We sell RC plane parts online, and the thing customers ask for most is a micro servo for the control surfaces of small foam models. I want our own: a 9 g servo, so 9 g with its lead, not counting horns and loose screws. On a 4.8 V receiver it should stall at 0.157 N m and swing 60 degrees in 0.12 s. Some people will plug in 6 V packs. It takes normal 1 to 2 ms pulses at 50 Hz, turns 90 degrees each way, and a bad signal mustn't let the arm run right round. It should hold a steady 3 N pull from a linkage at least 12 mm from the axis. Plan on 500,000 a year.

It has to drop into existing models: a 23.2 x 12.5 mm panel opening, 2 mm screws 27.8 mm apart, no more than 18 mm below the panel and 18 mm above it with the arm on. Spare arms for the usual 4.8 mm, 20-tooth output must fit. The lead needs at least 200 mm and a three-way socket for 0.64 mm pins at 2.54 mm. Put everything in the bag for mounting it and for linkages on one side, on both sides or at right angles. It's posted singly in a padded envelope, so it must survive a 1 m drop in that. Sloppy arms and stripped teeth are what people send back, so keep free play at the arm under 3 degrees. It's used dry, but in anything from a heated room in winter to a humid summer field.

The maker is a small-parts plastics moulder with a hand assembly bench. Their moulds open in one straight line, with no side slides, and broad walls need about 1.1 mm to fill.

**Design reasoning**

**What 0.157 N m means inside a 12 mm case**

The panel opening sets the body. I take 22.6 x 12.1 mm, which leaves 0.6 mm in length and 0.4 mm in width, or 0.3 mm with a label on one side. Inside 1.1 mm walls, no wheel can be much over 10 mm across.

A flat-sided brushed motor of 10 x 8 x 12 mm gives 0.9 mN m at stall and 22,000 rpm on 4.8 V. If the gears pass on 68%, the torque needs a ratio of 0.157 / (0.0009 x 0.68) = 256. The speed, 500 degrees a second, allows at most 22,000 x 6 / 500 = 264. The window is narrow, so I choose the tooth counts to land in it: 8:48, 9:39, 10:30 and 7:23 make 256:1.

Three meshes would save a gear. Each then needs about 6.35:1, say 7:44, and on 6.0 mm centres that is module 0.235. The last mesh would carry 0.157 / 0.0052 = 30 N on those teeth, about 80 MPa over a 4 mm face, and acetal yields near 65. With four meshes the last can have module 0.4.

Four meshes on five separate axes need 5.6 + 3 x 6.0 = 23.6 mm of centres, more than the whole case. So the gears share axes. The first and third turn on a fixed 1.0 mm pin at x = -0.6, and the second turns under the output gear at x = 5.4. The motor stands upright at x = -6.2. Lying along the case it would leave 8.4 mm between the walls, too little for the position sensor beside it.

**The sensor is also the lower bearing**

A 9.2 mm potentiometer sits directly under the output. Its 1.4 mm brass shaft carries the second gear, steadies the bottom of the output gear, and follows it through a tight D-hole, so no further gear adds play to the reading. The shaft stays round for the first 2.2 mm inside the gear, and the flat is only at the tip. I estimate 42 N mm of bending where it enters the gear at stall, or 155 MPa, and 250 MPa with a linkage on the outer hole pulling the same way.

Sharing that shaft also decides the third mesh. An 8:32 pair would leave 0.27 mm of plastic between the pinion's tooth roots and its bore; ten teeth leave 0.57 mm.

The upper bearing takes its share of the gear force plus the linkage's pull, about 40 N at stall with the linkage on the outer hole. A turned PTFE bushing, 6 x 5 x 1.6 mm, sees 40 / (5.0 x 1.5) = 5.3 MPa at stall and a third of that in steady work. On the cross horn's innermost hole, at 5.6 mm, the linkage pulls with 28 N instead of 11. That takes the shaft to about 155 + 95 x 28 / 11 = 397 MPa, past half-hard brass's yield near 300, so the shaft must be hardened steel or the inner holes further out. The bushing under that pull is to be tested. A 5 x 8 x 2.5 mm ball bearing would cut into the space for the end stops. A lip in the turret and the gear's hub shut the bushing in.

For the stops, two nibs on the output gear run in a curved track around the bushing and meet its ends at 95 degrees each way, inside the potentiometer's 220 degrees. At stall one nib presses with 0.157 / 0.0044 = 36 N on 0.8 mm², which is 45 MPa and about what ABS stands.

**Teeth that have to be moulded**

At 500,000 a year the gears are moulded. In each compound gear both rings of teeth and the bore come from the same mould half, so they run true to each other. The motor pinion and first gear are nylon (PA6), which fills module 0.2 teeth. Nylon swells in humid air, so the first wheel's teeth lie 0.04 mm further in. The second, third and output gears are acetal.

The last mesh governs: 0.157 / 0.0046 = 34 N, and 34 / (4.0 x 0.4 x 0.4) = 53 MPa at the root. With the notch and the thin rim I estimate 66 MPa, at the edge of yield. Steady work is a third of this. A clutch would protect the teeth, but there is no mass left for one.

**Three tiers, opened from both ends**

Two shells split lengthwise would make every bearing seat out of two halves, and the fits would depend on how well those match. I stack three ABS mouldings instead, so every bearing seat is a full round hole along the mould's opening line. The middle case holds the motor, potentiometer, pin and board. The top case covers the gears and has the tabs. The bottom cover backs up the motor and board. Two keys and two pegs locate them, and four 1 x 20 mm screws run from notches in the base into 5.1 mm of the top case.

Broad walls are 1.1 mm. They drop to 0.9 mm beside the widest wheel and in the turret, 0.8 mm round the lobe, 0.5 mm over the pin's tip, 0.6 to 0.7 mm outside the screws, and 0.4 to 0.5 mm between the screws and the motor. These are short patches, and the ones to watch when the moulds are first filled.

**Wiring, kit and assembly**

The board is 10.8 x 9.6 x 0.8 mm FR4 with a small controller and a four-transistor bridge. It lies in the mouth of the bay under the potentiometer. The five inner wires are looped, so it can be soldered 5 mm outside the case and then pushed home between crush ribs. The lead leaves through a 0.85 mm slot that squeezes its 1.0 mm cores by 15%.

Pin and potentiometer go in from above, and the motor, with its pinion on, from below. The gears go on in order, then the top case with its bushing. The case is turned over for board, cover and screws. Peeling back the label, which crosses the lower joint, and removing the same four screws opens it again.

The three nylon horns, with one, two and four arms, travel loose in the bag with two mounting screws and a horn screw. A knock in the post then has no lever on the gears.

**Against the brief**

- Volume: case, gears and horns are all moulded with a straight pull, but two of the board's crush ribs are undercut by 0.16 mm and must spring off the core. To be tested.
- Mass: bought pieces come to 4.4 g. I estimate 3.2 g for the case, 1.2 g for gears, board and small parts, and 1.1 g for the lead (0.51 cm³ at about 2.1 g/cm³), so the total is about 9.9 g. A 240 mm lead with 1.3 mm cores would make it 10.5 g. Probably missed by 0.9 g; to be weighed. The rest would have to come out of the motor and the case, which is still to be worked out and isn't in the model. Would 9.9 g do?
- Fit: opening, 27.8 mm screw spacing and 4.8 mm, 20-tooth output spline met. 15.6 mm below the panel and 15.6 mm above it with horn and screw, where 18 is allowed for each. Met.
- Stall torque and speed at 4.8 V: 0.157 N m and 0.116 s worked out. The torque has no margin and rests on the 68%. To be tested.
- 6 V packs: at full drive, a quarter more torque would take the last mesh to about 83 MPa at stall, past yield. Normal loads are fine. So the controller reads the supply and, in fast pulses, holds the motor to 4.8 V on average, or 4.8 / 6 = 80% of a 6 V supply. That keeps the stall torque at 0.157 x 0.8 x 6 / 4.8 = 0.157 N m but gives no extra speed. But it leaves the teeth at 66 MPa, so this isn't shown yet: it waits for a stronger last mesh (see below) and for the limit, which is part of the firmware still to be written, and is to be tested.
- Steady pull: a third of the stall torque gives 0.052 / 0.0142 = 3.7 N at the outer hole of the single horn, and 3.3 N at 15.6 mm on the cross horn's longest arm. Met on torque; how warm the motor gets in a long hold is to be tested.
- Travel: 90 degrees each way inside stops at 95. Met. Whether the stops survive being hit at full speed is to be tested. A 6 V stall, at 56 MPa, is too much for them without that 4.8 V limit. Even at 4.8 V they have no margin, so nibs and track must first grow taller; 2.4 mm of height is free.
- Pulse control: the controller's firmware is still to be written. To be tested.
- Free play: about 2 degrees estimated, against 3. To be tested, new and after long holding, since PTFE creeps.
- Lead: about 210 mm, against at least 200, with the right socket. Met.
- Humidity: the first mesh is set for both states, but at the loose end of the moulded fits its contact ratio falls below 1 and it runs louder. The first gear's bore, now allowed 0.045 mm over size, needs a closer limit. To be tested.
- 1 m drop in the envelope: to be tested.
- Kit: horns for all three linkage layouts, and the screws. Met.

One more weak spot stays open: the last mesh is at the edge of yield at stall, and a blow on a fitted horn can strip it. It needs metal teeth, since a clutch would help only against blows, and neither is in the model. Would you take the extra mass? The last weak spot is heat, and I don't accept it. Nothing but the motor's winding limits the current, so a long stall at full drive would put 4.8 x 0.7 = 3.4 W into the motor and overheat it, which can burn fingers or set foam alight. So when the arm stays stuck, the controller drops to a third of full drive, which still holds the 3 N. That leaves a ninth of the heat if the pulses are fast enough to smooth the current, and up to a third if not, so a heating test has to set how soon it drops and show that the motor can stay there.

Both limits, on voltage and on a long stall, lie in the firmware, and both must work before the servo is released.

design.py (build123d, millimetres) builds the pieces and their assembly, and ends with product, the parts list, where each made piece names the folder of its shop programs. Its other words: bodies: what moves as one, the first standing still; joins: how the copies of a body hold; joints: a tree, each at 0 in the pose drawn; stops: copies that meet at the end of a range; couples: gears, screws, belts and cables; cables: drawn only; order: each copy with the way it comes from, and how far; show: about six seconds of the product at work; beside: lies by the product; yearly: how many are made in a year; spec: the ratings, loads, sizes and flows of such a product; drives: what moves each axis; tools: tool points with their payload; tolerances: datums, sizes and fits that matter, by piece. Part 1 of 2:

FILE: design.py
"""9 g analog micro servo with its lead, three horns and three loose screws."""
from math import asin, atan, cos, hypot, pi, radians, sin, sqrt, tan

from build123d import *


# Case: fits the 23.2 x 12.5 cut-out of the 9 g servo class
CASE_L, CASE_W, CASE_R, DRAFT = 22.6, 12.1, 0.5, 0.5
WALL, FLOOR = 1.1, 1.2
INNER_R, LEAD_IN, PIN_SLOPE = 0.3, 0.3, tan(radians(0.6))  # inside corners, lead-ins, draft of long core pins
SEAM_Z, DECK_Z, SHOULDER_Z, TURRET_Z, SPLINE_Z = 5.3, 15.6, 22.1, 26.1, 29.1
TURRET_R, LOBE_R, BLEND_R = 5.85, 2.9, 0.7
TURRET_EDGE_R, SHOULDER_EDGE_R, BASE_EDGE_R = 0.5, 0.4, 0.2
TAB_SPAN, TAB_T = 32.2, 2.4
TAB_PITCH, TAB_HOLE, TAB_SLOT = 27.8, 2.1, 1.1  # 9 g servo mounting pattern
MARK_X, MARK_Y, MARK_D, MARK_DEEP = 13.1, 3.6, 1.8, 0.25
DIMPLE_X, RIB_X, RIB_W, RIB_H = -7.1, -4.2, 0.7, 0.5
LABEL_L, LABEL_H, LABEL_T, LABEL_R, LABEL_X, LABEL_Z = 17.4, 12.6, 0.1, 0.5, -0.4, 9.1

# Fits
END_PLAY, RUN_PLAY, SEAT_PLAY = 0.1, 0.04, 0.1  # along an axis, on a running diameter, in a loose seat
SNUG, UNIT_PLAY, STEP = 0.02, 0.02, 0.1  # push fit of a piece that is shut in, inside a bought unit, a small offset
PRESS, PIN_PRESS, KEY_PRESS = 0.04, 0.01, 0.03  # motor, potentiometer and board; pin and pinion; D-hole and spline; a shoulder or a knurl backs each

# Limits of the moulded fits, under and over the size as drawn; the D-hole and the potentiometer's well always grip
RUN_LIMITS, KNURL_LIMITS, GRIP_LIMITS = [-0.02, 0.045], [-0.03, 0.035], [-0.05, 0.015]  # small bores
POT_LIMITS, SEAT_LIMITS, BUSH_LIMITS, JOURNAL_LIMITS = [-0.07, 0.02], [-0.05, 0.05], [-0.05, 0.03], [-0.075, 0]

# Case screws, whose heads lie in open notches at the corners of the base
SCREW_HEAD_D, SCREW_HEAD_H, SCREW_SEAT_Z, NOTCH_R = 2.0, 0.6, 0.7, 1.1
SCREW_IN = 1.3
SCREW_X, SCREW_Y = CASE_L / 2 - SCREW_IN, CASE_W / 2 - SCREW_IN
SCREW_D, SCREW_L, SCREW_THREAD_L, SCREW_CLEAR, SCREW_PILOT, BOSS_R = 1.0, 20.0, 6.0, 1.1, 0.8, 1.6
CORNERS = [(sx * SCREW_X, sy * SCREW_Y) for sx in (1, -1) for sy in (1, -1)]
LEAD_END, MOTOR_END = CORNERS[:2], CORNERS[2:]

# Two solid keys on the deck locate the top case, and two pegs under it the bottom cover
KEY_X, KEY_T, KEY_W, KEY_H, KEY_PLAY = 10.6, 0.8, 5.0, 0.8, 0.04
PEG_X, PEG_Y, PEG_D, PEG_H, PEG_PLAY, PEG_SOCKET = -1.8, 4.65, 1.2, 1.2, 0.06, 4.0
PEGS = [(PEG_X, side * PEG_Y) for side in (1, -1)]

# Gear train: module, teeth of pinion and wheel, height of their tips over the pitch circle in modules; 256:1 in all
MESH_1, MESH_2 = (0.2, 8, 48, 1.3, 0.65), (0.25, 9, 39, 1.33, 0.6)
MESH_3, MESH_4 = (0.3, 10, 30, 1.35, 0.55), (0.4, 7, 23, 1.28, 0.58)
# Contact ratios are 1.31 (1.17 while the nylon is dry), 1.31, 1.29 and 1.21, and over 1 with the play of both gears taken up.
# At stall the meshes carry 1.0, 3.9, 12 and 34 N, and the teeth bend at 16, 34, 45 and 53 MPa. With notch and thin rim, the nylon
# roots see up to 45 MPa and the acetal ones up to 66, at the edge of yield; steady work is a third of that.
# There is no clutch: as in all plastic-geared servos, a blow on the horn can strip the last mesh.
PRESSURE_ANGLE, SHIFT, BACKLASH, TIP_CLEAR = 22.5, 0.4, 0.1, 0.15  # the last three in modules
WHEEL_GAP_TAPER = 0.55  # a wheel's gaps narrow to this share below the involute, so that its teeth spread at the root
SWELL_SHIFT = 0.2  # in modules: the first wheel's teeth lie so much further in, since its nylon swells in room air
OUTPUT_X = 5.4
PIN_X = OUTPUT_X - MESH_4[0] * (MESH_4[1] + MESH_4[2]) / 2
MOTOR_X = PIN_X - MESH_1[0] * (MESH_1[1] + MESH_1[2]) / 2
FACE_1, FACE_2, FACE_3, FACE_4, WHEEL_GAP = 0.7, 0.9, 1.9, 4.0, 0.2
THRUST_D, THRUST_H, BORE_LEAD = 1.8, 0.2, 0.15
GATE_R, GATE_WELL_D, GATE_WELL_DEEP, GATE_WELL_DRAFT = 2.2, 1.8, 0.3, 30  # a well under the first and the second wheel takes the gate's vestige
CORED_3, CORED_4 = (1.5, 3.3, 0.7), (1.6, 2.7, 2.0)  # ring recess under a wheel: inner radius, outer radius, depth
GEAR_1_Z = DECK_Z + THRUST_H
GEAR_2_Z = GEAR_1_Z + FACE_1 + WHEEL_GAP
GEAR_3_Z = GEAR_2_Z + FACE_2 + WHEEL_GAP
GEAR_4_Z = GEAR_3_Z + FACE_3 + WHEEL_GAP
CEILING_Z = GEAR_4_Z + FACE_4 + WHEEL_GAP
PINION_H, PINION_COLLAR_D, PINION_COLLAR_H = 1.7, 2.6, 0.7
PINION_Z = DECK_Z - PINION_COLLAR_H
PIN_D, PIN_L, PIN_Z, PIN_CHAMFER = 1.0, 12.5, 13.0, 0.1
WIDE_ROOM_R, GEAR_ROOM_R, TURRET_ROOM_R, LOBE_ROOM_R = 5.15, 5.05, 4.95, 2.1
POCKET_X, POCKET_Y, POCKET_R = -0.3, 3.8, 0.9  # coring beside the pin

# Output: 20-tooth 4.8 mm spline of the 9 g servo class
SPLINE_D, SPLINE_ROOT_D, SPLINE_TEETH, SPLINE_L = 4.8, 4.4, 20, 3.2
SPLINE_PILOT, SPLINE_PILOT_L = 1.6, 4.2  # depth
# The bushing carries 13 N in steady work and 40 N at stall: 1.7 and 5.3 MPa on 1.5 mm of bore, a little less on as much of seat
BUSH_D, BUSH_BORE, BUSH_H, BUSH_CHAMFER, BUSH_PRESS, BUSH_BOSS_R = 6.0, 5.0, 1.6, 0.1, 0.04, 3.9
JOURNAL_D, LIP_D, OUTPUT_HUB_D = 4.93, 5.2, 5.7  # pressing closes the soft bore to 4.96, which leaves 0.03 of play
TRAVEL, NIB_AT, NIB_ANGLE, NIB_R, NIB_GAP, TRACK_Z = 95, 27, 36, 4.8, 0.1, 25.2  # stops: 36 N on 0.8 mm2 at stall
RIM_GAPS, RIM_H = 6, 1.0  # a solid rim closes the top of the tooth gaps under the nibs

# Motor and potentiometer
MOTOR_D, MOTOR_FLATS, MOTOR_L, MOTOR_CAP_L, MOTOR_SHAFT_D = 10.0, 8.0, 12.0, 1.6, 0.8
MOTOR_BOSS_D, MOTOR_BOSS_H, MOTOR_TAB_Y, MOTOR_TAB_H = 4.0, 0.3, 3.3, 1.1
KNURL_D, KNURL_RIDGES = 0.86, 8
MOTOR_PLAY, SEAT_L = 0.12, 2.4  # at the pocket's mouth; length of the straight seats
MOTOR_Z = DECK_Z - WALL - MOTOR_L
# The potentiometer's shaft stays round where it enters the output gear: 42 N mm there at stall, 67 with a link's pull, or 155 and 250 MPa
POT_D, POT_H, POT_COLLAR_D, POT_SHAFT_D, POT_FLAT, POT_ROUND_L, POT_KEY_L = 9.2, 3.4, 2.0, 1.4, 0.4, 2.2, 2.0
POT_BLOCK_X, POT_BLOCK_L, POT_BLOCK_W, POT_LEG_PITCH, POT_LEG_L = -2.0, 2.0, 6.0, 1.9, 1.8
POT_Z = DECK_Z - POT_H
BAY_X, BAY_Z = -0.9, POT_Z - FLOOR

# The board lies flush in the mouth of the wiring bay, chip side down, gripped by six crush ribs
BOARD_T, BOARD_PLAY, CRUSH_R = 0.8, 0.15, 0.4
BOARD_X0, BOARD_X1, BOARD_W = BAY_X + BOARD_PLAY, CASE_L / 2 - WALL - BOARD_PLAY, CASE_W - 2 * (WALL + BOARD_PLAY)
BOARD_NOTCH_R, BOARD_TOP = BOSS_R + BOARD_PLAY, SEAM_Z + BOARD_T
LEDGE_XS, LEDGE_Y, LEDGE_W = (2.0, 6.8), 4.25, 1.2
WIRE_PAD_X, MOTOR_PAD_Y, LEAD_PAD_X, LEAD_PAD_PITCH = 0.3, 3.5, 8.8, 1.5

# Wires: those inside are looped, so that they reach the board while it is still outside the case
CORE_D, WIRE_D, LEAD_HOLE = 1.0, 0.5, 0.7
LOOP_R, SENSOR_LOOP_X, MOTOR_LOOP_X, MOTOR_LOOP_Y, MOTOR_GATE_Y, BOARD_OUT = 1.5, 6.0, 3.5, 1.3, 2.6, 5.0
SLOT_H = 0.85  # the slot squeezes the lead by 15%
LEAD_Z = SEAM_Z - SLOT_H / 2

# Plug: three ways at 2.54 for 0.64 square pins (JR receiver socket)
PLUG_L, PLUG_W, PLUG_T, PLUG_PITCH = 13.6, 7.7, 2.6, 2.54
WAIST_X, WAIST_L, WAIST_DEEP, PLUG_BEVEL = 5.4, 3.2, 0.25, 0.6
PLUG_MARK_X, PLUG_MARK_Y, PLUG_MARK_D = 6.7, 1.4, 0.9
CONTACT_W, CONTACT_X, CRIMP_L, CONTACT_L, CONTACT_BOX_L = 1.7, 1.6, 4.0, 11.0, 5.5
PLUG_AT, PLUG_HEADING, PLUG_ROLL = (23.0, 5.7), -32, 56

# Horns
HUB_D, HUB_H, ARM_T, TIP_R = 7.0, 3.9, 1.4, 1.95
SOCKET_DEEP, HORN_WEB, HORN_HOLE, HORN_RECESS = 2.4, 0.8, 2.4, 4.4  # the screw grips 3.2 mm and only retains the horn
ARM_L, ARM_ROOT_R, LONG_ARM_L, WIDE_ROOT_R, SHORT_ARM_L = 14.2, 2.8, 15.6, 3.4, 6.4
LINK_HOLE, LINK_PITCH = 1.0, 2.0
CROSS_AT, DOUBLE_AT, SINGLE_AT = ((-16.0, -22.7), -61), ((3.9, -21.8), -59), ((15.5, -11.5), -59)

# Loose screws
TAPPER_D, TAPPER_CORE, TAPPER_PITCH, TAPPER_TIP_R = 2.0, 1.4, 0.6, 0.15
MOUNT_L, MOUNT_POINT, WASHER_D, WASHER_T, MOUNT_HEAD_H = 8.0, 1.8, 5.0, 0.4, 1.5
HORN_SCREW_L, HORN_POINT, HORN_HEAD_H, PAN_HEAD_D = 4.0, 0.8, 1.3, 3.1

UP = (Align.CENTER, Align.CENTER, Align.MIN)
DOWN = (Align.CENTER, Align.CENTER, Align.MAX)
ALONG = (Align.MIN, Align.CENTER, Align.CENTER)
UNDERSIDE = Location((0, 0, 0), (180, 0, 0))


def polar(r, angle):
    return (r * cos(angle), r * sin(angle))


def level(z):
    return Plane.XY.offset(z)


def on_wall(*places):
    """Bosses that grow out of a side wall, each turned toward it."""
    return Locations(*[Location(place, 90 if place[1] > 0 else -90) for place in places])


def gear_outline(module, teeth, tip, mate_teeth, mate_tip, shift, first_tooth, gap_taper=1.0):
    """Involute flanks as far down as the mate's tips reach, then a full round root; one tooth points to first_tooth (degrees)."""
    alpha, pitch_r, mate_r, step = radians(PRESSURE_ANGLE), module * teeth / 2, module * mate_teeth / 2, 2 * pi / teeth
    base_r, tip_r, root_r = pitch_r * cos(alpha), pitch_r + tip * module, pitch_r - (mate_tip + TIP_CLEAR) * module
    at_base = (pi / 2 + 2 * shift * tan(alpha) - BACKLASH / 2) / teeth + tan(alpha) - alpha
    reach = sqrt((mate_r + mate_tip * module) ** 2 - (mate_r * cos(alpha)) ** 2)
    first, last = max(0, (pitch_r + mate_r) * sin(alpha) - reach) / base_r, sqrt(tip_r**2 - base_r**2) / base_r
    rolls = [first + (last - first) * sqrt(k / 5) for k in range(6)]
    flank = [(base_r * hypot(1, roll), at_base - roll + atan(roll)) for roll in rolls]
    form_r, gap = flank[0][0], step / 2 - flank[0][1]
    pull_r = (4 * root_r - form_r * cos(gap)) / (3 * cos(gap_taper * gap))
    root = [(form_r, -gap), (pull_r, -gap_taper * gap), (pull_r, gap_taper * gap), (form_r, gap)]
    with BuildSketch(mode=Mode.PRIVATE) as outline:
        with BuildLine():
            for k in range(teeth):
                mid = radians(first_tooth) + k * step
                rise = [polar(r, mid - half) for r, half in flank]
                fall = [polar(r, mid + half) for r, half in reversed(flank)]
                Spline(*rise)
                ThreePointArc(rise[-1], polar(tip_r, mid), fall[0])
                Spline(*fall)
                Bezier(*[polar(r, mid + step / 2 + aside) for r, aside in root])
        make_face()
    return outline.sketch


def pinion_outline(mesh, toward, z):
    """A tooth points toward the wheel that it drives."""
    module, pinion, wheel, pinion_tip, wheel_tip = mesh
    return Pos(0, 0, z) * gear_outline(module, pinion, pinion_tip, wheel, wheel_tip, SHIFT, toward)


def wheel_outline(mesh, toward, inward=0.0):
    """A gap points toward the pinion that drives it; inward moves tips, flanks and roots toward the axis."""
    module, pinion, wheel, pinion_tip, wheel_tip = mesh
    return gear_outline(module, wheel, wheel_tip - inward, pinion, pinion_tip + inward, -SHIFT - inward, toward + 180 / wheel, WHEEL_GAP_TAPER)


def spline_outline(z, play=0.0):
    """The serrations of the output and of the horns' sockets."""
    step = 2 * pi / SPLINE_TEETH
    tooth = ((SPLINE_ROOT_D, -0.42), (SPLINE_D, -0.1), (SPLINE_D, 0.1), (SPLINE_ROOT_D, 0.42))
    with BuildSketch(level(z), mode=Mode.PRIVATE) as outline:
        Polygon(*[polar((d + play) / 2, (k + at) * step) for k in range(SPLINE_TEETH) for d, at in tooth], align=None)
    return outline.sketch


def motor_outline(x, z, play=0.0):
    with BuildSketch(level(z), mode=Mode.PRIVATE) as outline:
        with Locations((x, 0)):
            Circle((MOTOR_D + play) / 2)
            Rectangle(MOTOR_FLATS + play, 2 * MOTOR_D, mode=Mode.INTERSECT)
    return outline.sketch


def sector_outline(z, inner_r, outer_r, middle, angle):
    """A piece of a ring about the z axis, for the stops."""
    edges = [radians(middle + side * angle / 2) for side in (-1, 0, 1)]
    with BuildSketch(level(z), mode=Mode.PRIVATE) as outline:
        with BuildLine():
            ThreePointArc(*[polar(outer_r, a) for a in edges])
            ThreePointArc(*[polar(inner_r, a) for a in edges])
            for a in edges[::2]:
                Line(polar(inner_r, a), polar(outer_r, a))
        make_face()
    return outline.sketch


def turret_outline(z, big_r, small_r):
    """A circle about the output and one about the pin, blended into each other."""
    centres, big, small = OUTPUT_X - PIN_X, big_r + BLEND_R, small_r + BLEND_R
    along = (centres**2 + small**2 - big**2) / (2 * centres)
    output, pin = Vector(OUTPUT_X, 0), Vector(PIN_X, 0)
    blends = [Vector(PIN_X + along, side * sqrt(small**2 - along**2)) for side in (1, -1)]
    on_big = [output + (blend - output) * big_r / big for blend in blends]
    on_small = [pin + (blend - pin) * small_r / small for blend in blends]
    with BuildSketch(level(z), mode=Mode.PRIVATE) as outline:
        with BuildLine():
            ThreePointArc(on_big[1], (OUTPUT_X + big_r, 0), on_big[0])
            RadiusArc(on_big[0], on_small[0], BLEND_R)
            ThreePointArc(on_small[0], (PIN_X - small_r, 0), on_small[1])
            RadiusArc(on_small[1], on_big[1], BLEND_R)
        make_face()
    return outline.sketch


def make_top_case():
    """Gear cover with tabs, turret and lobe; z = 0 is the face that lies on the deck."""
    shoulder, top, ceiling = (z - DECK_Z for z in (SHOULDER_Z, TURRET_Z, CEILING_Z))
    roof = shoulder - FLOOR
    with BuildPart() as case:
        with BuildSketch():
            RectangleRounded(CASE_L, CASE_W, CASE_R)
        extrude(amount=shoulder, taper=DRAFT)
        fillet(case.edges().group_by(Axis.Z)[-1], SHOULDER_EDGE_R)
        with BuildSketch():
            RectangleRounded(TAB_SPAN, CASE_W, CASE_R)
        extrude(amount=TAB_T, taper=DRAFT)
        extrude(turret_outline(roof, TURRET_R, LOBE_R), amount=top - roof, taper=DRAFT)
        fillet(case.edges().group_by(Axis.Z)[-1], TURRET_EDGE_R)

        # Slotted fixing holes, the round marks on the tabs and the dimple over the motor
        with BuildSketch():
            with GridLocations(TAB_PITCH, 0, 2, 1):
                Circle(TAB_HOLE / 2)
            with GridLocations(TAB_SPAN, 0, 2, 1):
                Rectangle(TAB_SPAN - TAB_PITCH, TAB_SLOT)
        extrude(amount=TAB_T, mode=Mode.SUBTRACT)
        with Locations((0, 0, TAB_T)), GridLocations(2 * MARK_X, 2 * MARK_Y, 2, 2):
            Cone(MARK_D / 2 - MARK_DEEP, MARK_D / 2, MARK_DEEP, align=DOWN, mode=Mode.SUBTRACT)
        with Locations((DIMPLE_X, 0, shoulder)):
            Cone(MARK_D / 2 - 2 * MARK_DEEP, MARK_D / 2, MARK_DEEP, align=DOWN, mode=Mode.SUBTRACT)

        # Room for the gears, relieved round the wheels, with a rib across its ceiling
        with BuildSketch() as room:
            with Locations((WALL - CASE_L / 2, 0)):
                Rectangle(OUTPUT_X + CASE_L / 2 - WALL, CASE_W - 2 * WALL, align=(Align.MIN, Align.CENTER))
            with on_wall(*MOTOR_END):
                Circle(BOSS_R, mode=Mode.SUBTRACT)
            fillet(room.vertices().filter_by_position(Axis.X, -CASE_L, MOTOR_X), CASE_R)
        extrude(amount=roof, taper=DRAFT, mode=Mode.SUBTRACT)
        for x, radius, deep in ((OUTPUT_X, WIDE_ROOM_R, GEAR_3_Z - DECK_Z), (OUTPUT_X, GEAR_ROOM_R, roof), (PIN_X, GEAR_ROOM_R, roof)):
            with Locations((x, 0)):
                Cone(radius, radius - deep * tan(radians(DRAFT)), deep, align=UP, mode=Mode.SUBTRACT)
        with Locations((RIB_X, 0, roof)):
            Box(RIB_W, CASE_W - WALL, RIB_H, align=DOWN)
        extrude(turret_outline(roof, TURRET_ROOM_R, LOBE_ROOM_R), amount=ceiling - roof, taper=DRAFT, mode=Mode.SUBTRACT)

        # Track of the output gear's nibs round the bushing's boss; its two ends are the stops
        track = sector_outline(ceiling, BUSH_BOSS_R, NIB_R + NIB_GAP, 0, 2 * (TRAVEL + NIB_AT) + NIB_ANGLE)
        extrude(Pos(OUTPUT_X, 0) * track, amount=TRACK_Z - CEILING_Z, dir=(0, 0, 1), mode=Mode.SUBTRACT)

        # Seats of the bushing, under its lip, and of the pin
        with Locations((OUTPUT_X, 0, ceiling)):
            Cylinder((BUSH_D - BUSH_PRESS) / 2, BUSH_H, align=UP, mode=Mode.SUBTRACT)
            Cylinder(LIP_D / 2, top - ceiling, align=UP, mode=Mode.SUBTRACT)
        with Locations((PIN_X, 0, ceiling)):
            Cylinder((PIN_D + SNUG) / 2, PIN_Z + PIN_L + END_PLAY - CEILING_Z, align=UP, mode=Mode.SUBTRACT)
            Cone(PIN_D / 2 + BORE_LEAD, PIN_D / 2, LEAD_IN, align=UP, mode=Mode.SUBTRACT)

        # Pockets for the deck's keys, open to the gear room
        for side in (1, -1):
            for z, lead in ((0, BORE_LEAD), (BORE_LEAD, 0), (KEY_H + END_PLAY, 0)):
                with BuildSketch(level(z)), Locations((side * (KEY_X - KEY_T / 2), 0)):
                    Rectangle(2 * KEY_T + KEY_PLAY + 2 * lead, KEY_W + KEY_PLAY + 2 * lead)
            loft(ruled=True, mode=Mode.SUBTRACT)

        # Pilot holes for the case screws
        pilot = SCREW_SEAT_Z + SCREW_L + 2 * LEAD_IN - DECK_Z
        with Locations(*CORNERS):
            Cone((SCREW_PILOT + pilot * PIN_SLOPE) / 2, (SCREW_PILOT - pilot * PIN_SLOPE) / 2, pilot, align=UP, mode=Mode.SUBTRACT)
            Cone(SCREW_CLEAR / 2, SCREW_PILOT / 2, LEAD_IN, align=UP, mode=Mode.SUBTRACT)
    return case.part


def ledge_outline(z):
    """Four ribs on the side walls, which hold the board's edges between them."""
    length = CASE_W / 2 - WALL / 2 - LEDGE_Y
    with BuildSketch(level(z), mode=Mode.PRIVATE) as outline:
        with Locations(*[(x, side * (LEDGE_Y + length / 2)) for x in LEDGE_XS for side in (1, -1)]):
            Rectangle(LEDGE_W, length)
    return outline.sketch


def make_middle_case():
    """Gear deck with the motor's pocket, the potentiometer's well and the wiring bay; z = 0 is the lower seam."""
    deck, bay, pocket = (z - SEAM_Z for z in (DECK_Z, BAY_Z, MOTOR_Z + MOTOR_L))
    with BuildPart() as case:
        with BuildSketch():
            RectangleRounded(CASE_L, CASE_W, CASE_R)
        extrude(amount=deck, taper=DRAFT)

        # Wiring bay with a lead-in at its mouth
        with BuildSketch() as room:
            with Locations((BAY_X, 0)):
                Rectangle(CASE_L / 2 - WALL - BAY_X, CASE_W - 2 * WALL, align=(Align.MIN, Align.CENTER))
            with on_wall(*LEAD_END):
                Circle(BOSS_R, mode=Mode.SUBTRACT)
            fillet(room.vertices(), CASE_R)
        extrude(amount=bay, taper=DRAFT, mode=Mode.SUBTRACT)
        fillet(case.edges().group_by(Axis.Z)[-2], INNER_R)
        chamfer(case.faces().sort_by(Axis.Z)[0].inner_wires()[0].edges(), BORE_LEAD)

        # The board stops on the ends of four ribs, and six crush ribs grip its edges
        extrude(ledge_outline(bay), amount=BOARD_T - bay, taper=DRAFT)
        out = CRUSH_R - PRESS / 2
        with Locations(*[(x, side * (BOARD_W / 2 + out)) for x in LEDGE_XS for side in (1, -1)], (BOARD_X0 - out, 0), (BOARD_X1 + out, 0)):
            Cone(CRUSH_R - LEAD_IN, CRUSH_R, LEAD_IN, align=UP)
            with Locations((0, 0, LEAD_IN)):
                Cylinder(CRUSH_R, BOARD_T, align=UP)

        # Motor pocket: a drafted way in, then a straight seat that grips the can
        extrude(motor_outline(MOTOR_X, 0, MOTOR_PLAY), amount=pocket - SEAT_L, taper=DRAFT, mode=Mode.SUBTRACT)
        extrude(motor_outline(MOTOR_X, 0, -PRESS), amount=pocket, mode=Mode.SUBTRACT)
        with Locations((MOTOR_X, 0, deck)):
            Hole((MOTOR_BOSS_D + SEAT_PLAY) / 2)

        # Potentiometer well; the window in its floor keys the terminal block
        with Locations((OUTPUT_X, 0, deck)):
            Cylinder((POT_D - PRESS) / 2, POT_H, align=DOWN, mode=Mode.SUBTRACT)
            Cone((POT_D - PRESS) / 2, POT_D / 2 + BORE_LEAD, POT_H - SEAT_L, align=DOWN, mode=Mode.SUBTRACT)
        with BuildSketch(level(bay)):
            with Locations((OUTPUT_X + POT_BLOCK_X, 0)):
                Rectangle(POT_BLOCK_L + SEAT_PLAY, POT_BLOCK_W + SEAT_PLAY)
        extrude(amount=FLOOR, taper=-3, mode=Mode.SUBTRACT)

        # Pin seat with its thrust boss, and a cored pocket on each side
        with Locations((PIN_X, 0, deck)):
            Cylinder(THRUST_D / 2 + BORE_LEAD, THRUST_H, align=UP)
        with Locations((PIN_X, 0, deck + THRUST_H)):
            CounterSinkHole((PIN_D - PIN_PRESS) / 2, PIN_D / 2 + BORE_LEAD, GEAR_1_Z - PIN_Z, 60)
        with Locations((POCKET_X, 0, deck)), GridLocations(0, 2 * POCKET_Y, 1, 2):
            Cone(POCKET_R - POT_H * PIN_SLOPE, POCKET_R, POT_H, align=DOWN, mode=Mode.SUBTRACT)

        # Keys and pegs with their lead-ins, and screw holes that taper from both ends
        with Locations((0, 0, deck)), GridLocations(2 * KEY_X, 0, 2, 1):
            Box(KEY_T, KEY_W, KEY_H, align=UP)
        chamfer(case.edges().group_by(Axis.Z)[-1], BORE_LEAD)
        with Locations(*PEGS):
            Cylinder(PEG_D / 2, PEG_H, align=DOWN)
        chamfer(case.edges().group_by(Axis.Z)[0], LEAD_IN)
        with Locations((0, 0, bay)), Locations(*CORNERS):
            Cone(SCREW_CLEAR / 2 + bay * PIN_SLOPE, SCREW_CLEAR / 2, bay, align=DOWN, mode=Mode.SUBTRACT)
            Cone(SCREW_CLEAR / 2, SCREW_CLEAR / 2 + (deck - bay) * PIN_SLOPE, deck - bay, align=UP, mode=Mode.SUBTRACT)
    return case.part


def lead_slot_outline():
    """The slot that pinches the lead, drawn just inside the end wall."""
    with BuildSketch(Plane.YZ.offset(CASE_L / 2 - 2 * WALL), mode=Mode.PRIVATE) as outline:
        with Locations((0, LEAD_Z)):
            Trapezoid(2 * LEAD_PAD_PITCH + CORE_D + 2 * SEAT_PLAY, SLOT_H, 87, rotation=180)
    return outline.sketch


def make_bottom_cover():
    """Tray that backs up motor and board; z = 0 is its underside."""
    with BuildPart() as cover:
        with BuildSketch(level(SEAM_Z)):
            RectangleRounded(CASE_L, CASE_W, CASE_R)
        extrude(amount=-SEAM_Z, taper=DRAFT)
        with BuildSketch(level(SEAM_Z)) as room:
            Rectangle(CASE_L - 2 * WALL, CASE_W - 2 * WALL)
            with on_wall(*CORNERS, *PEGS):
                Circle(BOSS_R, mode=Mode.SUBTRACT)
            fillet(room.vertices(), CASE_R)
        extrude(amount=FLOOR - SEAM_Z, taper=DRAFT, mode=Mode.SUBTRACT)
        fillet(cover.edges().group_by(Axis.Z)[1], INNER_R)
        fillet(cover.edges().group_by(Axis.Z)[0], BASE_EDGE_R)
        extrude(lead_slot_outline(), amount=3 * WALL, dir=(1, 0, 0), mode=Mode.SUBTRACT)

        # Two corner bosses and a rib keep the motor from sliding out, and four ledges the board
        shelf = MOTOR_Z - END_PLAY
        extrude(motor_outline(MOTOR_X, shelf, MOTOR_PLAY), amount=SEAM_Z - shelf, mode=Mode.SUBTRACT)
        with Locations((MOTOR_X + MOTOR_FLATS / 2 - WALL, 0, FLOOR)):
            Box(WALL, MOTOR_BOSS_D, shelf - FLOOR, align=UP)
        extrude(ledge_outline(FLOOR), amount=SEAM_Z - FLOOR, taper=DRAFT)

        # Screw holes, and the open notches for the heads
        with Locations(*CORNERS):
            Cone(SCREW_CLEAR / 2, SCREW_CLEAR / 2 + SEAM_Z * PIN_SLOPE, SEAM_Z, align=UP, mode=Mode.SUBTRACT)
        with BuildSketch(), GridLocations(2 * (SCREW_X + NOTCH_R), 2 * (SCREW_Y + NOTCH_R), 2, 2):
            RectangleRounded(4 * NOTCH_R, 4 * NOTCH_R, NOTCH_R)
        extrude(amount=SCREW_SEAT_Z, mode=Mode.SUBTRACT)

        # Sockets for the two pegs, cored deep into their bosses
        socket_r = (PEG_D + PEG_PLAY) / 2
        with Locations((0, 0, SEAM_Z)), Locations(*PEGS):
            CounterSinkHole(socket_r, socket_r + BORE_LEAD, PEG_SOCKET, 60)
    return cover.part


def ring_outline(inner_r, outer_r):
    with BuildSketch(mode=Mode.PRIVATE) as outline:
        Circle(outer_r)
        Circle(inner_r, mode=Mode.SUBTRACT)
    return outline.sketch


def gate_well_outline():
    with BuildSketch(mode=Mode.PRIVATE) as outline, Locations((GATE_R, 0)):
        Circle(GATE_WELL_D / 2)
    return outline.sketch


def make_motor_pinion():
    """Pressed on the knurl of the motor's shaft; a plain collar under the teeth takes the gate and the hoop stress."""
    with BuildPart() as pinion:
        Cylinder(PINION_COLLAR_D / 2, PINION_COLLAR_H, align=UP)
        extrude(pinion_outline(MESH_1, 0, PINION_COLLAR_H), amount=PINION_H - PINION_COLLAR_H, dir=(0, 0, 1))
        Hole((MOTOR_SHAFT_D - PIN_PRESS) / 2)
        Cone(MOTOR_SHAFT_D / 2 + BORE_LEAD / 2, MOTOR_SHAFT_D / 2 - PIN_PRESS, LEAD_IN, align=UP, mode=Mode.SUBTRACT)
    return pinion.part


def make_first_gear():
    """Turns on the pin; the third gear stands on its hub."""
    height, bore_r = GEAR_3_Z - GEAR_1_Z, (PIN_D + RUN_PLAY) / 2
    with BuildPart() as gear:
        extrude(wheel_outline(MESH_1, 180, SWELL_SHIFT), amount=FACE_1, dir=(0, 0, 1))
        extrude(pinion_outline(MESH_2, 0, FACE_1), amount=FACE_2 + WHEEL_GAP + STEP, dir=(0, 0, 1))
        Cylinder(THRUST_D / 2, height, align=UP)
        extrude(gate_well_outline(), amount=GATE_WELL_DEEP, taper=GATE_WELL_DRAFT, mode=Mode.SUBTRACT)
        with Locations(UNDERSIDE):
            CounterSinkHole(bore_r, bore_r + BORE_LEAD, counter_sink_angle=60)
    return gear.part


def make_second_gear():
    """Turns on the potentiometer's shaft, between its collar and the output gear."""
    height, bore_r = GEAR_4_Z - END_PLAY - GEAR_2_Z, (POT_SHAFT_D + RUN_PLAY) / 2
    with BuildPart() as gear:
        extrude(wheel_outline(MESH_2, 180), amount=FACE_2, dir=(0, 0, 1))
        extrude(pinion_outline(MESH_3, 180, FACE_2), amount=height - FACE_2, dir=(0, 0, 1))
        extrude(gate_well_outline(), amount=GATE_WELL_DEEP, taper=GATE_WELL_DRAFT, mode=Mode.SUBTRACT)
        with Locations(UNDERSIDE):
            CounterSinkHole(bore_r, bore_r + BORE_LEAD / 2, counter_sink_angle=60)
    return gear.part


def make_third_gear():
    """Turns on the pin; its hub ends under the lobe's ceiling."""
    height, bore_r = CEILING_Z - END_PLAY - GEAR_3_Z, (PIN_D + RUN_PLAY) / 2
    with BuildPart() as gear:
        extrude(wheel_outline(MESH_3, 0), amount=FACE_3, dir=(0, 0, 1))
        extrude(pinion_outline(MESH_4, 0, FACE_3), amount=WHEEL_GAP + FACE_4, dir=(0, 0, 1))
        Cylinder(THRUST_D / 2 + STEP, height, align=UP)
        extrude(ring_outline(*CORED_3[:2]), amount=CORED_3[2], mode=Mode.SUBTRACT)
        fillet(gear.edges().filter_by(GeomType.CIRCLE).group_by(Axis.Z)[1], INNER_R)
        with Locations(UNDERSIDE):
            CounterSinkHole(bore_r, bore_r + BORE_LEAD / 2, counter_sink_angle=60)
    return gear.part


def make_output_gear():
    """Wheel, stop nibs, journal and spline in one; a D-hole drives the potentiometer."""
    hub, top = CEILING_Z - END_PLAY - GEAR_4_Z, SPLINE_Z - GEAR_4_Z
    with BuildPart() as gear:
        extrude(wheel_outline(MESH_4, 180), amount=FACE_4, dir=(0, 0, 1))
        extrude(ring_outline(*CORED_4[:2]), amount=CORED_4[2], mode=Mode.SUBTRACT)
        fillet(gear.edges().filter_by(GeomType.CIRCLE).group_by(Axis.Z)[1], INNER_R)
        with Locations((0, 0, FACE_4)):
            Cylinder(OUTPUT_HUB_D / 2, hub - FACE_4, align=UP)
            Cylinder(JOURNAL_D / 2, top - SPLINE_L - FACE_4, align=UP)
        rim = sector_outline(FACE_4, BUSH_BOSS_R, NIB_R, 0, RIM_GAPS * 360 / MESH_4[2])  # between teeth that never reach the mesh
        extrude(rim, amount=RIM_H, dir=(0, 0, -1))
        for side in (1, -1):
            nib = sector_outline(FACE_4, BUSH_BOSS_R + NIB_GAP, NIB_R, side * NIB_AT, NIB_ANGLE)
            extrude(nib, amount=TRACK_Z - NIB_GAP - GEAR_4_Z - FACE_4, dir=(0, 0, 1))

        # Spline with its lead-in, and the pilot hole of the horn's screw
        extrude(spline_outline(top - SPLINE_L), amount=SPLINE_L)
        with BuildSketch(Plane.XZ):
            Polygon((SPLINE_D / 2 - LEAD_IN, top), (SPLINE_D / 2 + LEAD_IN, top - 2 * LEAD_IN), (SPLINE_D / 2 + LEAD_IN, top), align=None)
        revolve(mode=Mode.SUBTRACT)
        with Locations((0, 0, top)):
            CounterSinkHole(SPLINE_PILOT / 2, SPLINE_PILOT / 2 + BORE_LEAD, SPLINE_PILOT_L, 60)

        # Round seat, then a D-hole: tight, so that the sensor follows without play, and the shaft's end takes the push on a horn
        hole_r = (POT_SHAFT_D - KEY_PRESS) / 2
        Cylinder(hole_r, POT_ROUND_L + POT_KEY_L, align=UP, mode=Mode.SUBTRACT)
        Cone(hole_r + BORE_LEAD, hole_r, LEAD_IN, align=UP, mode=Mode.SUBTRACT)
        with Locations((POT_FLAT - KEY_PRESS / 2, 0, POT_ROUND_L + STEP)):
            Box(hole_r, POT_SHAFT_D, POT_KEY_L, align=(Align.MIN, Align.CENTER, Align.MIN))
    return gear.part


def make_gear_pin():
    with BuildPart() as pin:
        Cylinder(PIN_D / 2, PIN_L, align=UP)
        chamfer(pin.edges().filter_by(GeomType.CIRCLE), PIN_CHAMFER)
    return pin.part


def make_bushing():
    """The output's upper bearing, pressed into the turret up to its lip and shut in by the output gear; z = 0 is its thrust face."""
    with BuildPart() as bushing:
        Cylinder(BUSH_D / 2, BUSH_H, align=UP)
        Hole(BUSH_BORE / 2)
        chamfer(bushing.faces().sort_by(Axis.Z)[-1].outer_wire().edges(), BUSH_CHAMFER)
        chamfer(bushing.faces().sort_by(Axis.Z)[0].inner_wires()[0].edges(), BUSH_CHAMFER)
    return bushing.part


def make_control_board():
    """The bare board; it is fitted with its chip side down."""
    with BuildPart() as board:
        with BuildSketch():
            with Locations((BOARD_X0, 0)):
                Rectangle(BOARD_X1 - BOARD_X0, BOARD_W, align=(Align.MIN, Align.CENTER))
            with Locations(*LEAD_END):
                Circle(BOARD_NOTCH_R, mode=Mode.SUBTRACT)
            with Locations((LEAD_PAD_X, 0)), GridLocations(0, LEAD_PAD_PITCH, 1, 3):
                Circle(LEAD_HOLE / 2, mode=Mode.SUBTRACT)
            with Locations((WIRE_PAD_X, 0)), GridLocations(0, 2 * MOTOR_PAD_Y, 1, 2):
                Circle(WIRE_D / 2, mode=Mode.SUBTRACT)
            with Locations((WIRE_PAD_X, 0)), GridLocations(0, POT_LEG_PITCH, 1, 3):
                Circle(WIRE_D / 2, mode=Mode.SUBTRACT)
        extrude(amount=BOARD_T)
    return board.part


def make_label():
    with BuildPart() as label:
        with BuildSketch():
            RectangleRounded(LABEL_L, LABEL_H, LABEL_R)
        extrude(amount=LABEL_T)
    return label.part


def arm_outline(heading, length, root_r):
    """A horn's arm: flanks tangent to its root circle and to its round tip."""
    lean = pi / 2 - asin((root_r - TIP_R) / length)
    x, y = polar(TIP_R, lean)
    with BuildSketch(mode=Mode.PRIVATE) as outline:
        with BuildLine():
            Polyline((length + x, y), polar(root_r, lean), (0, 0), polar(root_r, -lean), (length + x, -y))
            ThreePointArc((length + x, -y), (length + TIP_R, 0), (length + x, y))
        make_face()
    return Rot(0, 0, heading) * outline.sketch


def horn(*arms):
    """Arms (heading, length, root radius) on a hub whose socket pushes tight onto the spline; z = 0 is the outer face."""
    with BuildPart() as part:
        Cone(HUB_D / 2, HUB_D / 2 - HUB_H * tan(radians(1)), HUB_H, align=UP)
        fillet(part.edges().group_by(Axis.Z)[-1], 0.2)
        for heading, length, root_r in arms:
            extrude(arm_outline(heading, length, root_r), amount=ARM_T, dir=(0, 0, 1))
            count = int((length - HUB_D / 2 - LINK_HOLE) / LINK_PITCH) + 1
            with Locations(*[polar(length - k * LINK_PITCH, radians(heading)) for k in range(count)]):
                Hole(LINK_HOLE / 2)
        extrude(spline_outline(HUB_H, -KEY_PRESS), amount=-SOCKET_DEEP, mode=Mode.SUBTRACT)
        with Locations((0, 0, HUB_H)):
            Cone(SPLINE_ROOT_D / 2 - 0.1, SPLINE_D / 2 + 0.1, 0.4, align=DOWN, mode=Mode.SUBTRACT)
        Cylinder(HORN_RECESS / 2, HUB_H - SOCKET_DEEP - HORN_WEB, align=UP, mode=Mode.SUBTRACT)
        Hole(HORN_HOLE / 2)
    return part.part


def make_single_horn():
    return horn((0, ARM_L, ARM_ROOT_R))


def make_double_horn():
    return horn((0, ARM_L, ARM_ROOT_R), (180, ARM_L, ARM_ROOT_R))


def make_cross_horn():
    return horn((0, ARM_L, WIDE_ROOT_R), (180, LONG_ARM_L, WIDE_ROOT_R), (90, SHORT_ARM_L, TIP_R), (-90, SHORT_ARM_L, TIP_R))


def make_motor_can():
    """z = 0 is the underside of the end cap."""
    with BuildPart() as can:
        extrude(motor_outline(0, MOTOR_CAP_L), amount=MOTOR_L - MOTOR_CAP_L)
        fillet(can.edges().group_by(Axis.Z)[-1], 0.4)
        with Locations((0, 0, MOTOR_L)):
            Cylinder(MOTOR_BOSS_D / 2, MOTOR_BOSS_H, align=UP)
        Hole((MOTOR_SHAFT_D + UNIT_PLAY) / 2)
    return can.part


def make_motor_end_cap():
    """Brush cap with the rear bearing and two solder tabs."""
    with BuildPart() as cap:
        extrude(motor_outline(0, 0), amount=MOTOR_CAP_L)
        chamfer(cap.edges().group_by(Axis.Z)[0], BORE_LEAD)
        Cylinder(MOTOR_BOSS_D / 2, MOTOR_BOSS_H, align=DOWN)
        Cylinder((MOTOR_SHAFT_D + UNIT_PLAY) / 2, MOTOR_CAP_L, align=UP, mode=Mode.SUBTRACT)
        with GridLocations(0, 2 * MOTOR_TAB_Y, 1, 2):
            Box(0.2, 1.0, MOTOR_TAB_H, align=DOWN)
    return cap.part


def make_motor_shaft():
    with BuildPart() as shaft:
        Cylinder(MOTOR_SHAFT_D / 2, PINION_Z + PINION_H - MOTOR_Z, align=UP)
        chamfer(shaft.edges().group_by(Axis.Z)[-1], PIN_CHAMFER)
        with BuildSketch(level(PINION_Z + LEAD_IN - MOTOR_Z)):
            with PolarLocations(KNURL_D / 2 - STEP, KNURL_RIDGES):
                RegularPolygon(STEP, 4)
        extrude(amount=PINION_H - 2 * LEAD_IN)
    return shaft.part


def make_potentiometer():
    """Body, terminal block and three legs; z = 0 is the face that stands on the well's floor."""
    with BuildPart() as body:
        Cylinder(POT_D / 2, POT_H, align=UP)
        chamfer(body.edges().filter_by(GeomType.CIRCLE), LEAD_IN)
        with Locations((POT_BLOCK_X, 0)):
            Box(POT_BLOCK_L, POT_BLOCK_W, FLOOR, align=DOWN)
            with GridLocations(0, POT_LEG_PITCH, 1, 3):
                Box(0.25, 0.8, FLOOR + POT_LEG_L, align=DOWN)
        with Locations((0, 0, POT_H)):
            Hole((POT_COLLAR_D + UNIT_PLAY) / 2, POT_H - WALL)
    return body.part


def make_potentiometer_shaft():
    """Collar for the second gear, and a flat at the tip for the output gear; z = 0 as for the body."""
    key = GEAR_4_Z + POT_ROUND_L - POT_Z
    with BuildPart() as shaft:
        with Locations((0, 0, WALL)):
            Cylinder(POT_COLLAR_D / 2, GEAR_2_Z - POT_Z - WALL, align=UP)
            Cylinder(POT_SHAFT_D / 2, key + POT_KEY_L - WALL, align=UP)
        with Locations((POT_FLAT, 0, key)):
            Box(POT_SHAFT_D, POT_SHAFT_D, POT_KEY_L, align=(Align.MIN, Align.CENTER, Align.MIN), mode=Mode.SUBTRACT)
        chamfer(shaft.edges().group_by(Axis.Z)[-1], BORE_LEAD)
    return shaft.part


def cross_recess(top, span, deep):
    with BuildPart(mode=Mode.PRIVATE) as recess:
        with BuildSketch(level(top)):
            Rectangle(span, span / 4)
            Rectangle(span / 4, span)
            Rectangle(span / 2.4, span / 2.4, rotation=45)
        extrude(amount=-deep)
        with Locations((0, 0, top)):
            Cone(span / 6, span / 2, deep, align=DOWN, mode=Mode.INTERSECT)
    return recess.part


def make_case_screw():
    with BuildPart() as screw:
        Cylinder(SCREW_HEAD_D / 2, SCREW_HEAD_H, align=UP)
        fillet(screw.edges().group_by(Axis.Z)[-1], 0.2)
        Cylinder(SCREW_D / 2, SCREW_L, align=DOWN)
        chamfer(screw.edges().group_by(Axis.Z)[0], 0.2)
        add(cross_recess(SCREW_HEAD_H, 1.3, 0.5), mode=Mode.SUBTRACT)
    return screw.part


def tapping_screw(length, point, head_h, washer_d=0.0):
    """A cross-recessed pan head on a pointed shank."""
    core, crest, flank = TAPPER_CORE / 2, TAPPER_D / 2, TAPPER_PITCH / 3
    shank = [(0, 0), (core, 0)]
    for k in range(1, int(length / TAPPER_PITCH - 0.5) + 1):  # the spaced thread as a row of ridges
        z = -k * TAPPER_PITCH
        taper = max(0, point - length - z) / point * (core - TAPPER_TIP_R)
        shank += [(core - taper, z + flank), (crest - taper, z), (core - taper, z - flank)]
    with BuildPart() as screw:
        Cylinder(PAN_HEAD_D / 2, head_h, align=UP)
        fillet(screw.edges().group_by(Axis.Z)[-1], PAN_HEAD_D / 4)
        if washer_d:
            Cylinder(washer_d / 2, WASHER_T, align=UP)
        with BuildSketch(Plane.XZ):
            Polygon(*shank, (TAPPER_TIP_R, -length), (0, -length), align=None)
        revolve()
        add(cross_recess(head_h, 2.1, 1.1), mode=Mode.SUBTRACT)
    return screw.part


def make_mounting_screw():
    return tapping_screw(MOUNT_L, MOUNT_POINT, MOUNT_HEAD_H, WASHER_D)


def make_horn_screw():
    return tapping_screw(HORN_SCREW_L, HORN_POINT, HORN_HEAD_H)


def make_plug_housing():
    """x runs from the wire end to the mouth; the windows for the contacts' lances are in the -z face."""
    with BuildPart() as housing:
        Box(PLUG_L, PLUG_W, PLUG_T, align=ALONG)

        # Two bevels ahead of the grip key the plug in the receiver; a round mark lies between them
        with BuildSketch(Plane.YZ.offset(PLUG_L)):
            with Locations((0, PLUG_T / 2)), GridLocations(PLUG_W, 0, 2, 1):
                RegularPolygon(PLUG_BEVEL, 4)
        extrude(amount=WAIST_X - WAIST_L / 2 - PLUG_L, mode=Mode.SUBTRACT)
        with Locations((PLUG_MARK_X, PLUG_MARK_Y, PLUG_T / 2)):
            Cone(PLUG_MARK_D / 2 - 2 * STEP, PLUG_MARK_D / 2, STEP, align=DOWN, mode=Mode.SUBTRACT)
        with Locations((WAIST_X, 0)), GridLocations(0, PLUG_W, 1, 2):
            Box(WAIST_L, 2 * WAIST_DEEP, PLUG_T, mode=Mode.SUBTRACT)
        with GridLocations(0, PLUG_PITCH, 1, 3):
            Box(CONTACT_X + CONTACT_L, CONTACT_W + SEAT_PLAY, CONTACT_W + SEAT_PLAY, align=ALONG, mode=Mode.SUBTRACT)
            Box(PLUG_L, 1.0, 1.0, align=ALONG, mode=Mode.SUBTRACT)
            with Locations((CONTACT_X + CONTACT_L - CONTACT_BOX_L - SEAT_PLAY, 0, -PLUG_T / 2)):
                Box(3.0, 1.5, 1.0, align=ALONG, mode=Mode.SUBTRACT)
        with BuildSketch(Plane.YZ.offset(PLUG_L)):
            with GridLocations(PLUG_PITCH, 0, 3, 1):
                Rectangle(1.9, 1.9)
        extrude(amount=-0.8, taper=30, mode=Mode.SUBTRACT)
    return housing.part

def make_plug_contact():
    """Crimp barrel, neck and socket box with its lance; x = 0 is the barrel's mouth."""
    box_x, side = CONTACT_L - CONTACT_BOX_L, -CONTACT_W / 2
    with BuildPart() as contact:
        with BuildSketch(Plane.YZ):
            Circle(CONTACT_W / 2)
        extrude(amount=CRIMP_L)
        Box(CONTACT_L, 0.9, 0.9, align=ALONG)
        with BuildSketch(Plane.YZ):
            Circle((CORE_D + UNIT_PLAY) / 2)
        extrude(amount=CRIMP_L / 2, mode=Mode.SUBTRACT)
        with Locations((box_x, 0)):
            Box(CONTACT_BOX_L, CONTACT_W, CONTACT_W, align=ALONG)
            with Locations((0.5, 0)):
                Box(CONTACT_BOX_L, 0.7, 0.7, align=ALONG, mode=Mode.SUBTRACT)
        with BuildSketch(Plane.XZ):
            Polygon((box_x, side), (box_x, side - 0.35), (box_x + 2, side), align=None)
        extrude(amount=0.4, both=True)
    return contact.part


def lying(shape, at, heading, tilt):
    """Where a loose screw lies: its tip points to heading, and dips by tilt until it meets the floor."""
    turn = Rot(0, 0, heading) * Rot(0, tilt - 90, 0)
    return Pos(*at, -(turn * shape).bounding_box().min.Z) * turn


PLUG_Z = PLUG_W / 2 * sin(radians(PLUG_ROLL)) + PLUG_T / 2 * cos(radians(PLUG_ROLL))
PLUG = Pos(*PLUG_AT, PLUG_Z) * Rot(0, 0, PLUG_HEADING) * Rot(PLUG_ROLL, 0, 0)
LABEL = Pos(LABEL_X, -CASE_W / 2 + (LABEL_Z - SEAM_Z) * tan(radians(DRAFT)), LABEL_Z) * Rot(90 - DRAFT, 0, 0)
BOARD = Pos(0, 0, BOARD_TOP) * Rot(180, 0, 0)

# The lead's middle line from the slot round the kit to the plug: x, y, z, and its twist from flat to on edge
ON_EDGE = 1.5 * CORE_D
LEAD_WAY = [(15.4, -1.4, 4.0, 35), (19.6, -4.3, 3.3, 60), (24.7, -8.0, 2.6, 75), (28.2, -11.8, 1.7, 90),
            *[(x, y, ON_EDGE, 90) for x, y in [(31.1, -16.8), (32.6, -23.5), (30.3, -31.9), (25.4, -40.5), (19.2, -47.0), (10.7, -50.0), (1.9, -50.1),
                                               (-8.5, -48.1), (-18.7, -41.6), (-26.2, -34.2), (-31.7, -25.9), (-34.8, -14.5), (-33.1, -5.8), (-26.2, 5.6),
                                               (-16.6, 13.2), (-6.0, 15.4), (3.0, 14.2)]],
            (7.9, 13.0, 2.0, 85), (12.7, 11.3, 2.7, 75), (16.4, 9.5, 3.3, 65)]


def lead_core(k):
    """The way of one core, from its pad to its contact: k is 1 for brown, 0 for red and -1 for orange."""
    ahead = (PLUG * Pos(1, 0, 0)).position - PLUG.position
    middle = [Vector(CASE_L / 2, 0, LEAD_Z), *[Vector(*row[:3]) for row in LEAD_WAY], PLUG.position]
    way = [((LEAD_PAD_X, k * LEAD_PAD_PITCH, SEAM_Z - CORE_D / 2), (1, 0, 0)), ((CASE_L / 2 + 0.5, k * LEAD_PAD_PITCH, LEAD_Z), (1, 0, 0))]
    for before, here, after, row in zip(middle, middle[1:], middle[2:], LEAD_WAY):
        along = ((after - here).normalized() + (here - before).normalized()).normalized()
        left = Vector(0, 0, 1).cross(along).normalized()
        way.append((here + (left * cos(radians(row[3])) + along.cross(left) * sin(radians(row[3]))) * k * CORE_D, along))
    way += [((PLUG * Pos(x, k * PLUG_PITCH)).position, ahead) for x in (-0.5, CONTACT_X + CRIMP_L / 2)]
    return [["case", list(point), list(along)] for point, along in way]


def sensor_wire(k):
    """From a leg of the potentiometer, in a loop through the bay, down into its hole in the board: 14 mm, where 10 would reach."""
    y, high = k * POT_LEG_PITCH, BAY_Z - WIRE_D / 2 - STEP
    low = high - 2 * LOOP_R
    way = [((OUTPUT_X + POT_BLOCK_X, y, high), (1, 0, 0)), ((SENSOR_LOOP_X, y, high), (1, 0, 0)),
           ((SENSOR_LOOP_X + LOOP_R, y, high - LOOP_R), (0, 0, -1)), ((SENSOR_LOOP_X, y, low), (-1, 0, 0)),
           ((WIRE_PAD_X + LOOP_R, y, low), (-1, 0, 0)), ((WIRE_PAD_X, y, BOARD_TOP), (0, 0, -1))]
    return [["case", list(point), list(along)] for point, along in way]


def motor_wire(side):
    """From a tab of the motor past the peg's boss, in a loop under the board, up into its hole: 19 mm, where 7 would reach."""
    low, high = MOTOR_Z - MOTOR_TAB_H + WIRE_D / 2, SEAM_Z - LOOP_R
    out, back = Vector(MOTOR_LOOP_X, side * MOTOR_LOOP_Y, low), Vector(MOTOR_LOOP_X, side * MOTOR_PAD_Y, high)
    way = [((MOTOR_X, side * MOTOR_TAB_Y, low), (1, 0, 0)), ((PEG_X, side * MOTOR_GATE_Y, low), (1, 0, 0)), (out, (1, 0, 0)),
           ((out + back) / 2 + Vector(LOOP_R, 0, 0), (back - out).normalized()), (back, (-1, 0, 0)),
           ((WIRE_PAD_X + LOOP_R, side * MOTOR_PAD_Y, high), (-1, 0, 0)), ((WIRE_PAD_X, side * MOTOR_PAD_Y, SEAM_Z), (0, 0, 1))]
    return [["case", list(point), list(along)] for point, along in way]


def copies(name, count):
    return [f"{name}-{k + 1}" for k in range(count)]


def hinge(name, x, **more):
    return {"name": name, "type": "hinge", "on": "case", "moves": name, "at": [x, 0, DECK_Z], "axis": [0, 0, 1], **more}


def put(names, way, travel):
    return {"put": names, "from": way, "travel": travel}


def fit(x, d, z, limits):
    """The limits of a bore or journal whose axis stands at x."""
    return {"at": [x, d / 2, z], "size": limits}


if __name__ == "__main__":
    case_screw, mounting_screw, horn_screw = make_case_screw(), make_mounting_screw(), make_horn_screw()
    contact = make_plug_contact()
    assembly = Compound(children=[
        Location((0, 0, SEAM_Z)) * make_middle_case(),  # Middle case-1
        Location((0, 0, DECK_Z)) * make_top_case(),  # Top case-1
        Location((0, 0, 0)) * make_bottom_cover(),  # Bottom cover-1
        *[Location((x, y, SCREW_SEAT_Z), (180, 0, 0)) * case_screw for x, y in CORNERS],  # Case screw
        LABEL * make_label(),  # Label-1
        Location((MOTOR_X, 0, MOTOR_Z)) * make_motor_can(),  # Motor can-1
        Location((MOTOR_X, 0, MOTOR_Z)) * make_motor_end_cap(),  # Motor end cap-1
        Location((MOTOR_X, 0, MOTOR_Z)) * make_motor_shaft(),  # Motor shaft-1
        Location((MOTOR_X, 0, PINION_Z)) * make_motor_pinion(),  # Motor pinion-1
        Location((PIN_X, 0, PIN_Z)) * make_gear_pin(),  # Gear pin-1
        Location((PIN_X, 0, GEAR_1_Z)) * make_first_gear(),  # First gear-1
        Location((OUTPUT_X, 0, GEAR_2_Z)) * make_second_gear(),  # Second gear-1
        Location((PIN_X, 0, GEAR_3_Z)) * make_third_gear(),  # Third gear-1
        Location((OUTPUT_X, 0, GEAR_4_Z)) * make_output_gear(),  # Output gear-1
        Location((OUTPUT_X, 0, CEILING_Z)) * make_bushing(),  # Bushing-1
        Location((OUTPUT_X, 0, POT_Z)) * make_potentiometer(),  # Potentiometer-1
        Location((OUTPUT_X, 0, POT_Z)) * make_potentiometer_shaft(),  # Potentiometer shaft-1
        BOARD * make_control_board(),  # Control board-1
        PLUG * make_plug_housing(),  # Plug housing-1
        *[PLUG * Pos(CONTACT_X, k * PLUG_PITCH) * contact for k in (1, 0, -1)],  # Plug contact
        Location(*CROSS_AT) * make_cross_horn(),  # Cross horn-1
        Location(*DOUBLE_AT) * make_double_horn(),  # Double horn-1
        Location(*SINGLE_AT) * make_single_horn(),  # Single horn-1
        lying(mounting_screw, (1.5, -31.3), -69, 15) * mounting_screw,  # Mounting screw-1
        lying(mounting_screw, (-0.9, -41.5), 100, 15) * mounting_screw,  # Mounting screw-2
        lying(horn_screw, (17.8, -35.9), 74, 11) * horn_screw,  # Horn screw-1
    ])

BLUE, WHITE, NICKEL = "#1436dc clear", "#ececf0 plastic", "nickel"
MOTOR = "brushed DC micro motor (listed as coreless), flat can 10 x 8 x 12, knurled 0.8 mm shaft, 4.8 V 0.7 A, 22000 rpm, 0.9 mN m stall"
POT = "servo potentiometer 5 kOhm carbon, 9.2 mm, 220 degrees, 1.4 mm half-hard brass shaft with a flat at its tip"
SOCKET = "JR servo plug, 3 ways at 2.54 mm, 6 V 3 A"
ABOVE, BELOW = [0, 0, 1], [0, 0, -1]
LOOSE = ["Cross horn-1", "Double horn-1", "Single horn-1", "Mounting screw-1", "Mounting screw-2", "Horn screw-1"]

product = {
    "name": "9 g analog micro servo with horns and screws",
    "yearly": 500000,
    "pieces": {
        "Middle case": {"folder": "middle_case", "material": "ABS", "finish": BLUE},
        "Top case": {"folder": "top_case", "material": "ABS", "finish": BLUE},
        "Bottom cover": {"folder": "bottom_cover", "material": "ABS", "finish": BLUE},
        "Label": {"folder": "label", "material": "PET", "finish": "black plastic"},
        "Motor pinion": {"folder": "motor_pinion", "material": "PA6", "finish": WHITE},
        "First gear": {"folder": "first_gear", "material": "PA6", "finish": WHITE},
        "Second gear": {"folder": "second_gear", "material": "acetal (POM)", "finish": WHITE},
        "Third gear": {"folder": "third_gear", "material": "acetal (POM)", "finish": WHITE},
        "Output gear": {"folder": "output_gear", "material": "acetal (POM)", "finish": WHITE},
        "Gear pin": {"folder": "gear_pin", "material": "stainless steel 420", "finish": "stainless steel"},
        "Bushing": {"folder": "bushing", "material": "PTFE", "finish": "white plastic"},
        "Control board": {"folder": "control_board", "material": "FR4", "finish": "green plastic"},
        "Cross horn": {"folder": "cross_horn", "material": "PA6", "finish": WHITE},
        "Double horn": {"folder": "double_horn", "material": "PA6", "finish": WHITE},
        "Single horn": {"folder": "single_horn", "material": "PA6", "finish": WHITE},
        "Motor can": {"bought": MOTOR, "material": "steel", "finish": NICKEL, "grams": 2.7},
        "Motor end cap": {"bought": MOTOR, "material": "PA6", "finish": "black plastic", "grams": 0.2},
        "Motor shaft": {"bought": MOTOR, "material": "steel", "finish": "steel", "grams": 0.06},
        "Potentiometer": {"bought": POT, "material": "PBT-GF30", "finish": "#58b84a plastic", "grams": 0.4},
        "Potentiometer shaft": {"bought": POT, "material": "brass", "finish": "brass", "grams": 0.17},
        "Plug housing": {"bought": SOCKET, "material": "PA6", "finish": "black plastic", "grams": 0.17},
        "Plug contact": {"bought": SOCKET, "material": "phosphor bronze", "finish": "gold", "grams": 0.06},
        "Case screw": {"bought": "pan-head tapping screw for plastics PA 1 x 20, cross recess", "material": "steel", "finish": NICKEL, "grams": 0.13,
                       "threads": [{"male": True, "d": SCREW_D, "pitch": -0.4, "from": [0, 0, SCREW_THREAD_L - SCREW_L], "to": [0, 0, -SCREW_L]}]},
        "Mounting screw": {"bought": "washer-head tapping screw PWA 2 x 8, cross recess", "material": "steel", "finish": NICKEL, "grams": 0.24},
        "Horn screw": {"bought": "pan-head tapping screw PA 2 x 4, cross recess", "material": "steel", "finish": NICKEL, "grams": 0.12},
    },
    "bodies": {
        "case": ["Middle case-1"],
        "output": ["Output gear-1", "Potentiometer shaft-1"],
        "third gear": ["Third gear-1"],
        "second gear": ["Second gear-1"],
        "first gear": ["First gear-1"],
        "rotor": ["Motor shaft-1", "Motor pinion-1"],
    },
    "joins": [
        ["Gear pin-1", "Middle case-1", "press"],
        ["Potentiometer-1", "Middle case-1", "press"],
        ["Motor can-1", "Middle case-1", "press"],
        ["Bushing-1", "Top case-1", "press"],
        ["Control board-1", "Middle case-1", "press"],
        ["Motor pinion-1", "Motor shaft-1", "press"],
        ["Output gear-1", "Potentiometer shaft-1", "press"],
        ["Label-1", "Middle case-1", "glue"],
        ["Label-1", "Bottom cover-1", "glue"],
    ],
    "tolerances": {
        "Middle case": {"features": [fit(PIN_X, PIN_D - PIN_PRESS, PIN_Z + PIN_D - SEAM_Z, GRIP_LIMITS),
                                     fit(OUTPUT_X, POT_D - PRESS, POT_Z + SEAT_L / 2 - SEAM_Z, POT_LIMITS),
                                     fit(MOTOR_X, MOTOR_D - PRESS, MOTOR_Z + MOTOR_L - SEAT_L / 2 - SEAM_Z, SEAT_LIMITS)]},
        "Top case": {"features": [fit(PIN_X, PIN_D + SNUG, CEILING_Z + BUSH_H / 2 - DECK_Z, SEAT_LIMITS),
                                  fit(OUTPUT_X, BUSH_D - BUSH_PRESS, CEILING_Z + BUSH_H / 2 - DECK_Z, BUSH_LIMITS)]},
        "Motor pinion": {"features": [fit(0, MOTOR_SHAFT_D - PIN_PRESS, PINION_H / 2, KNURL_LIMITS)]},
        "First gear": {"features": [fit(0, PIN_D + RUN_PLAY, FACE_1, RUN_LIMITS)]},
        "Second gear": {"features": [fit(0, POT_SHAFT_D + RUN_PLAY, FACE_2, RUN_LIMITS)]},
        "Third gear": {"features": [fit(0, PIN_D + RUN_PLAY, FACE_3, RUN_LIMITS)]},
        "Output gear": {"features": [fit(0, POT_SHAFT_D - KEY_PRESS, POT_ROUND_L / 2, GRIP_LIMITS),
                                     fit(0, JOURNAL_D, CEILING_Z + BUSH_H / 2 - GEAR_4_Z, JOURNAL_LIMITS)]},
    },
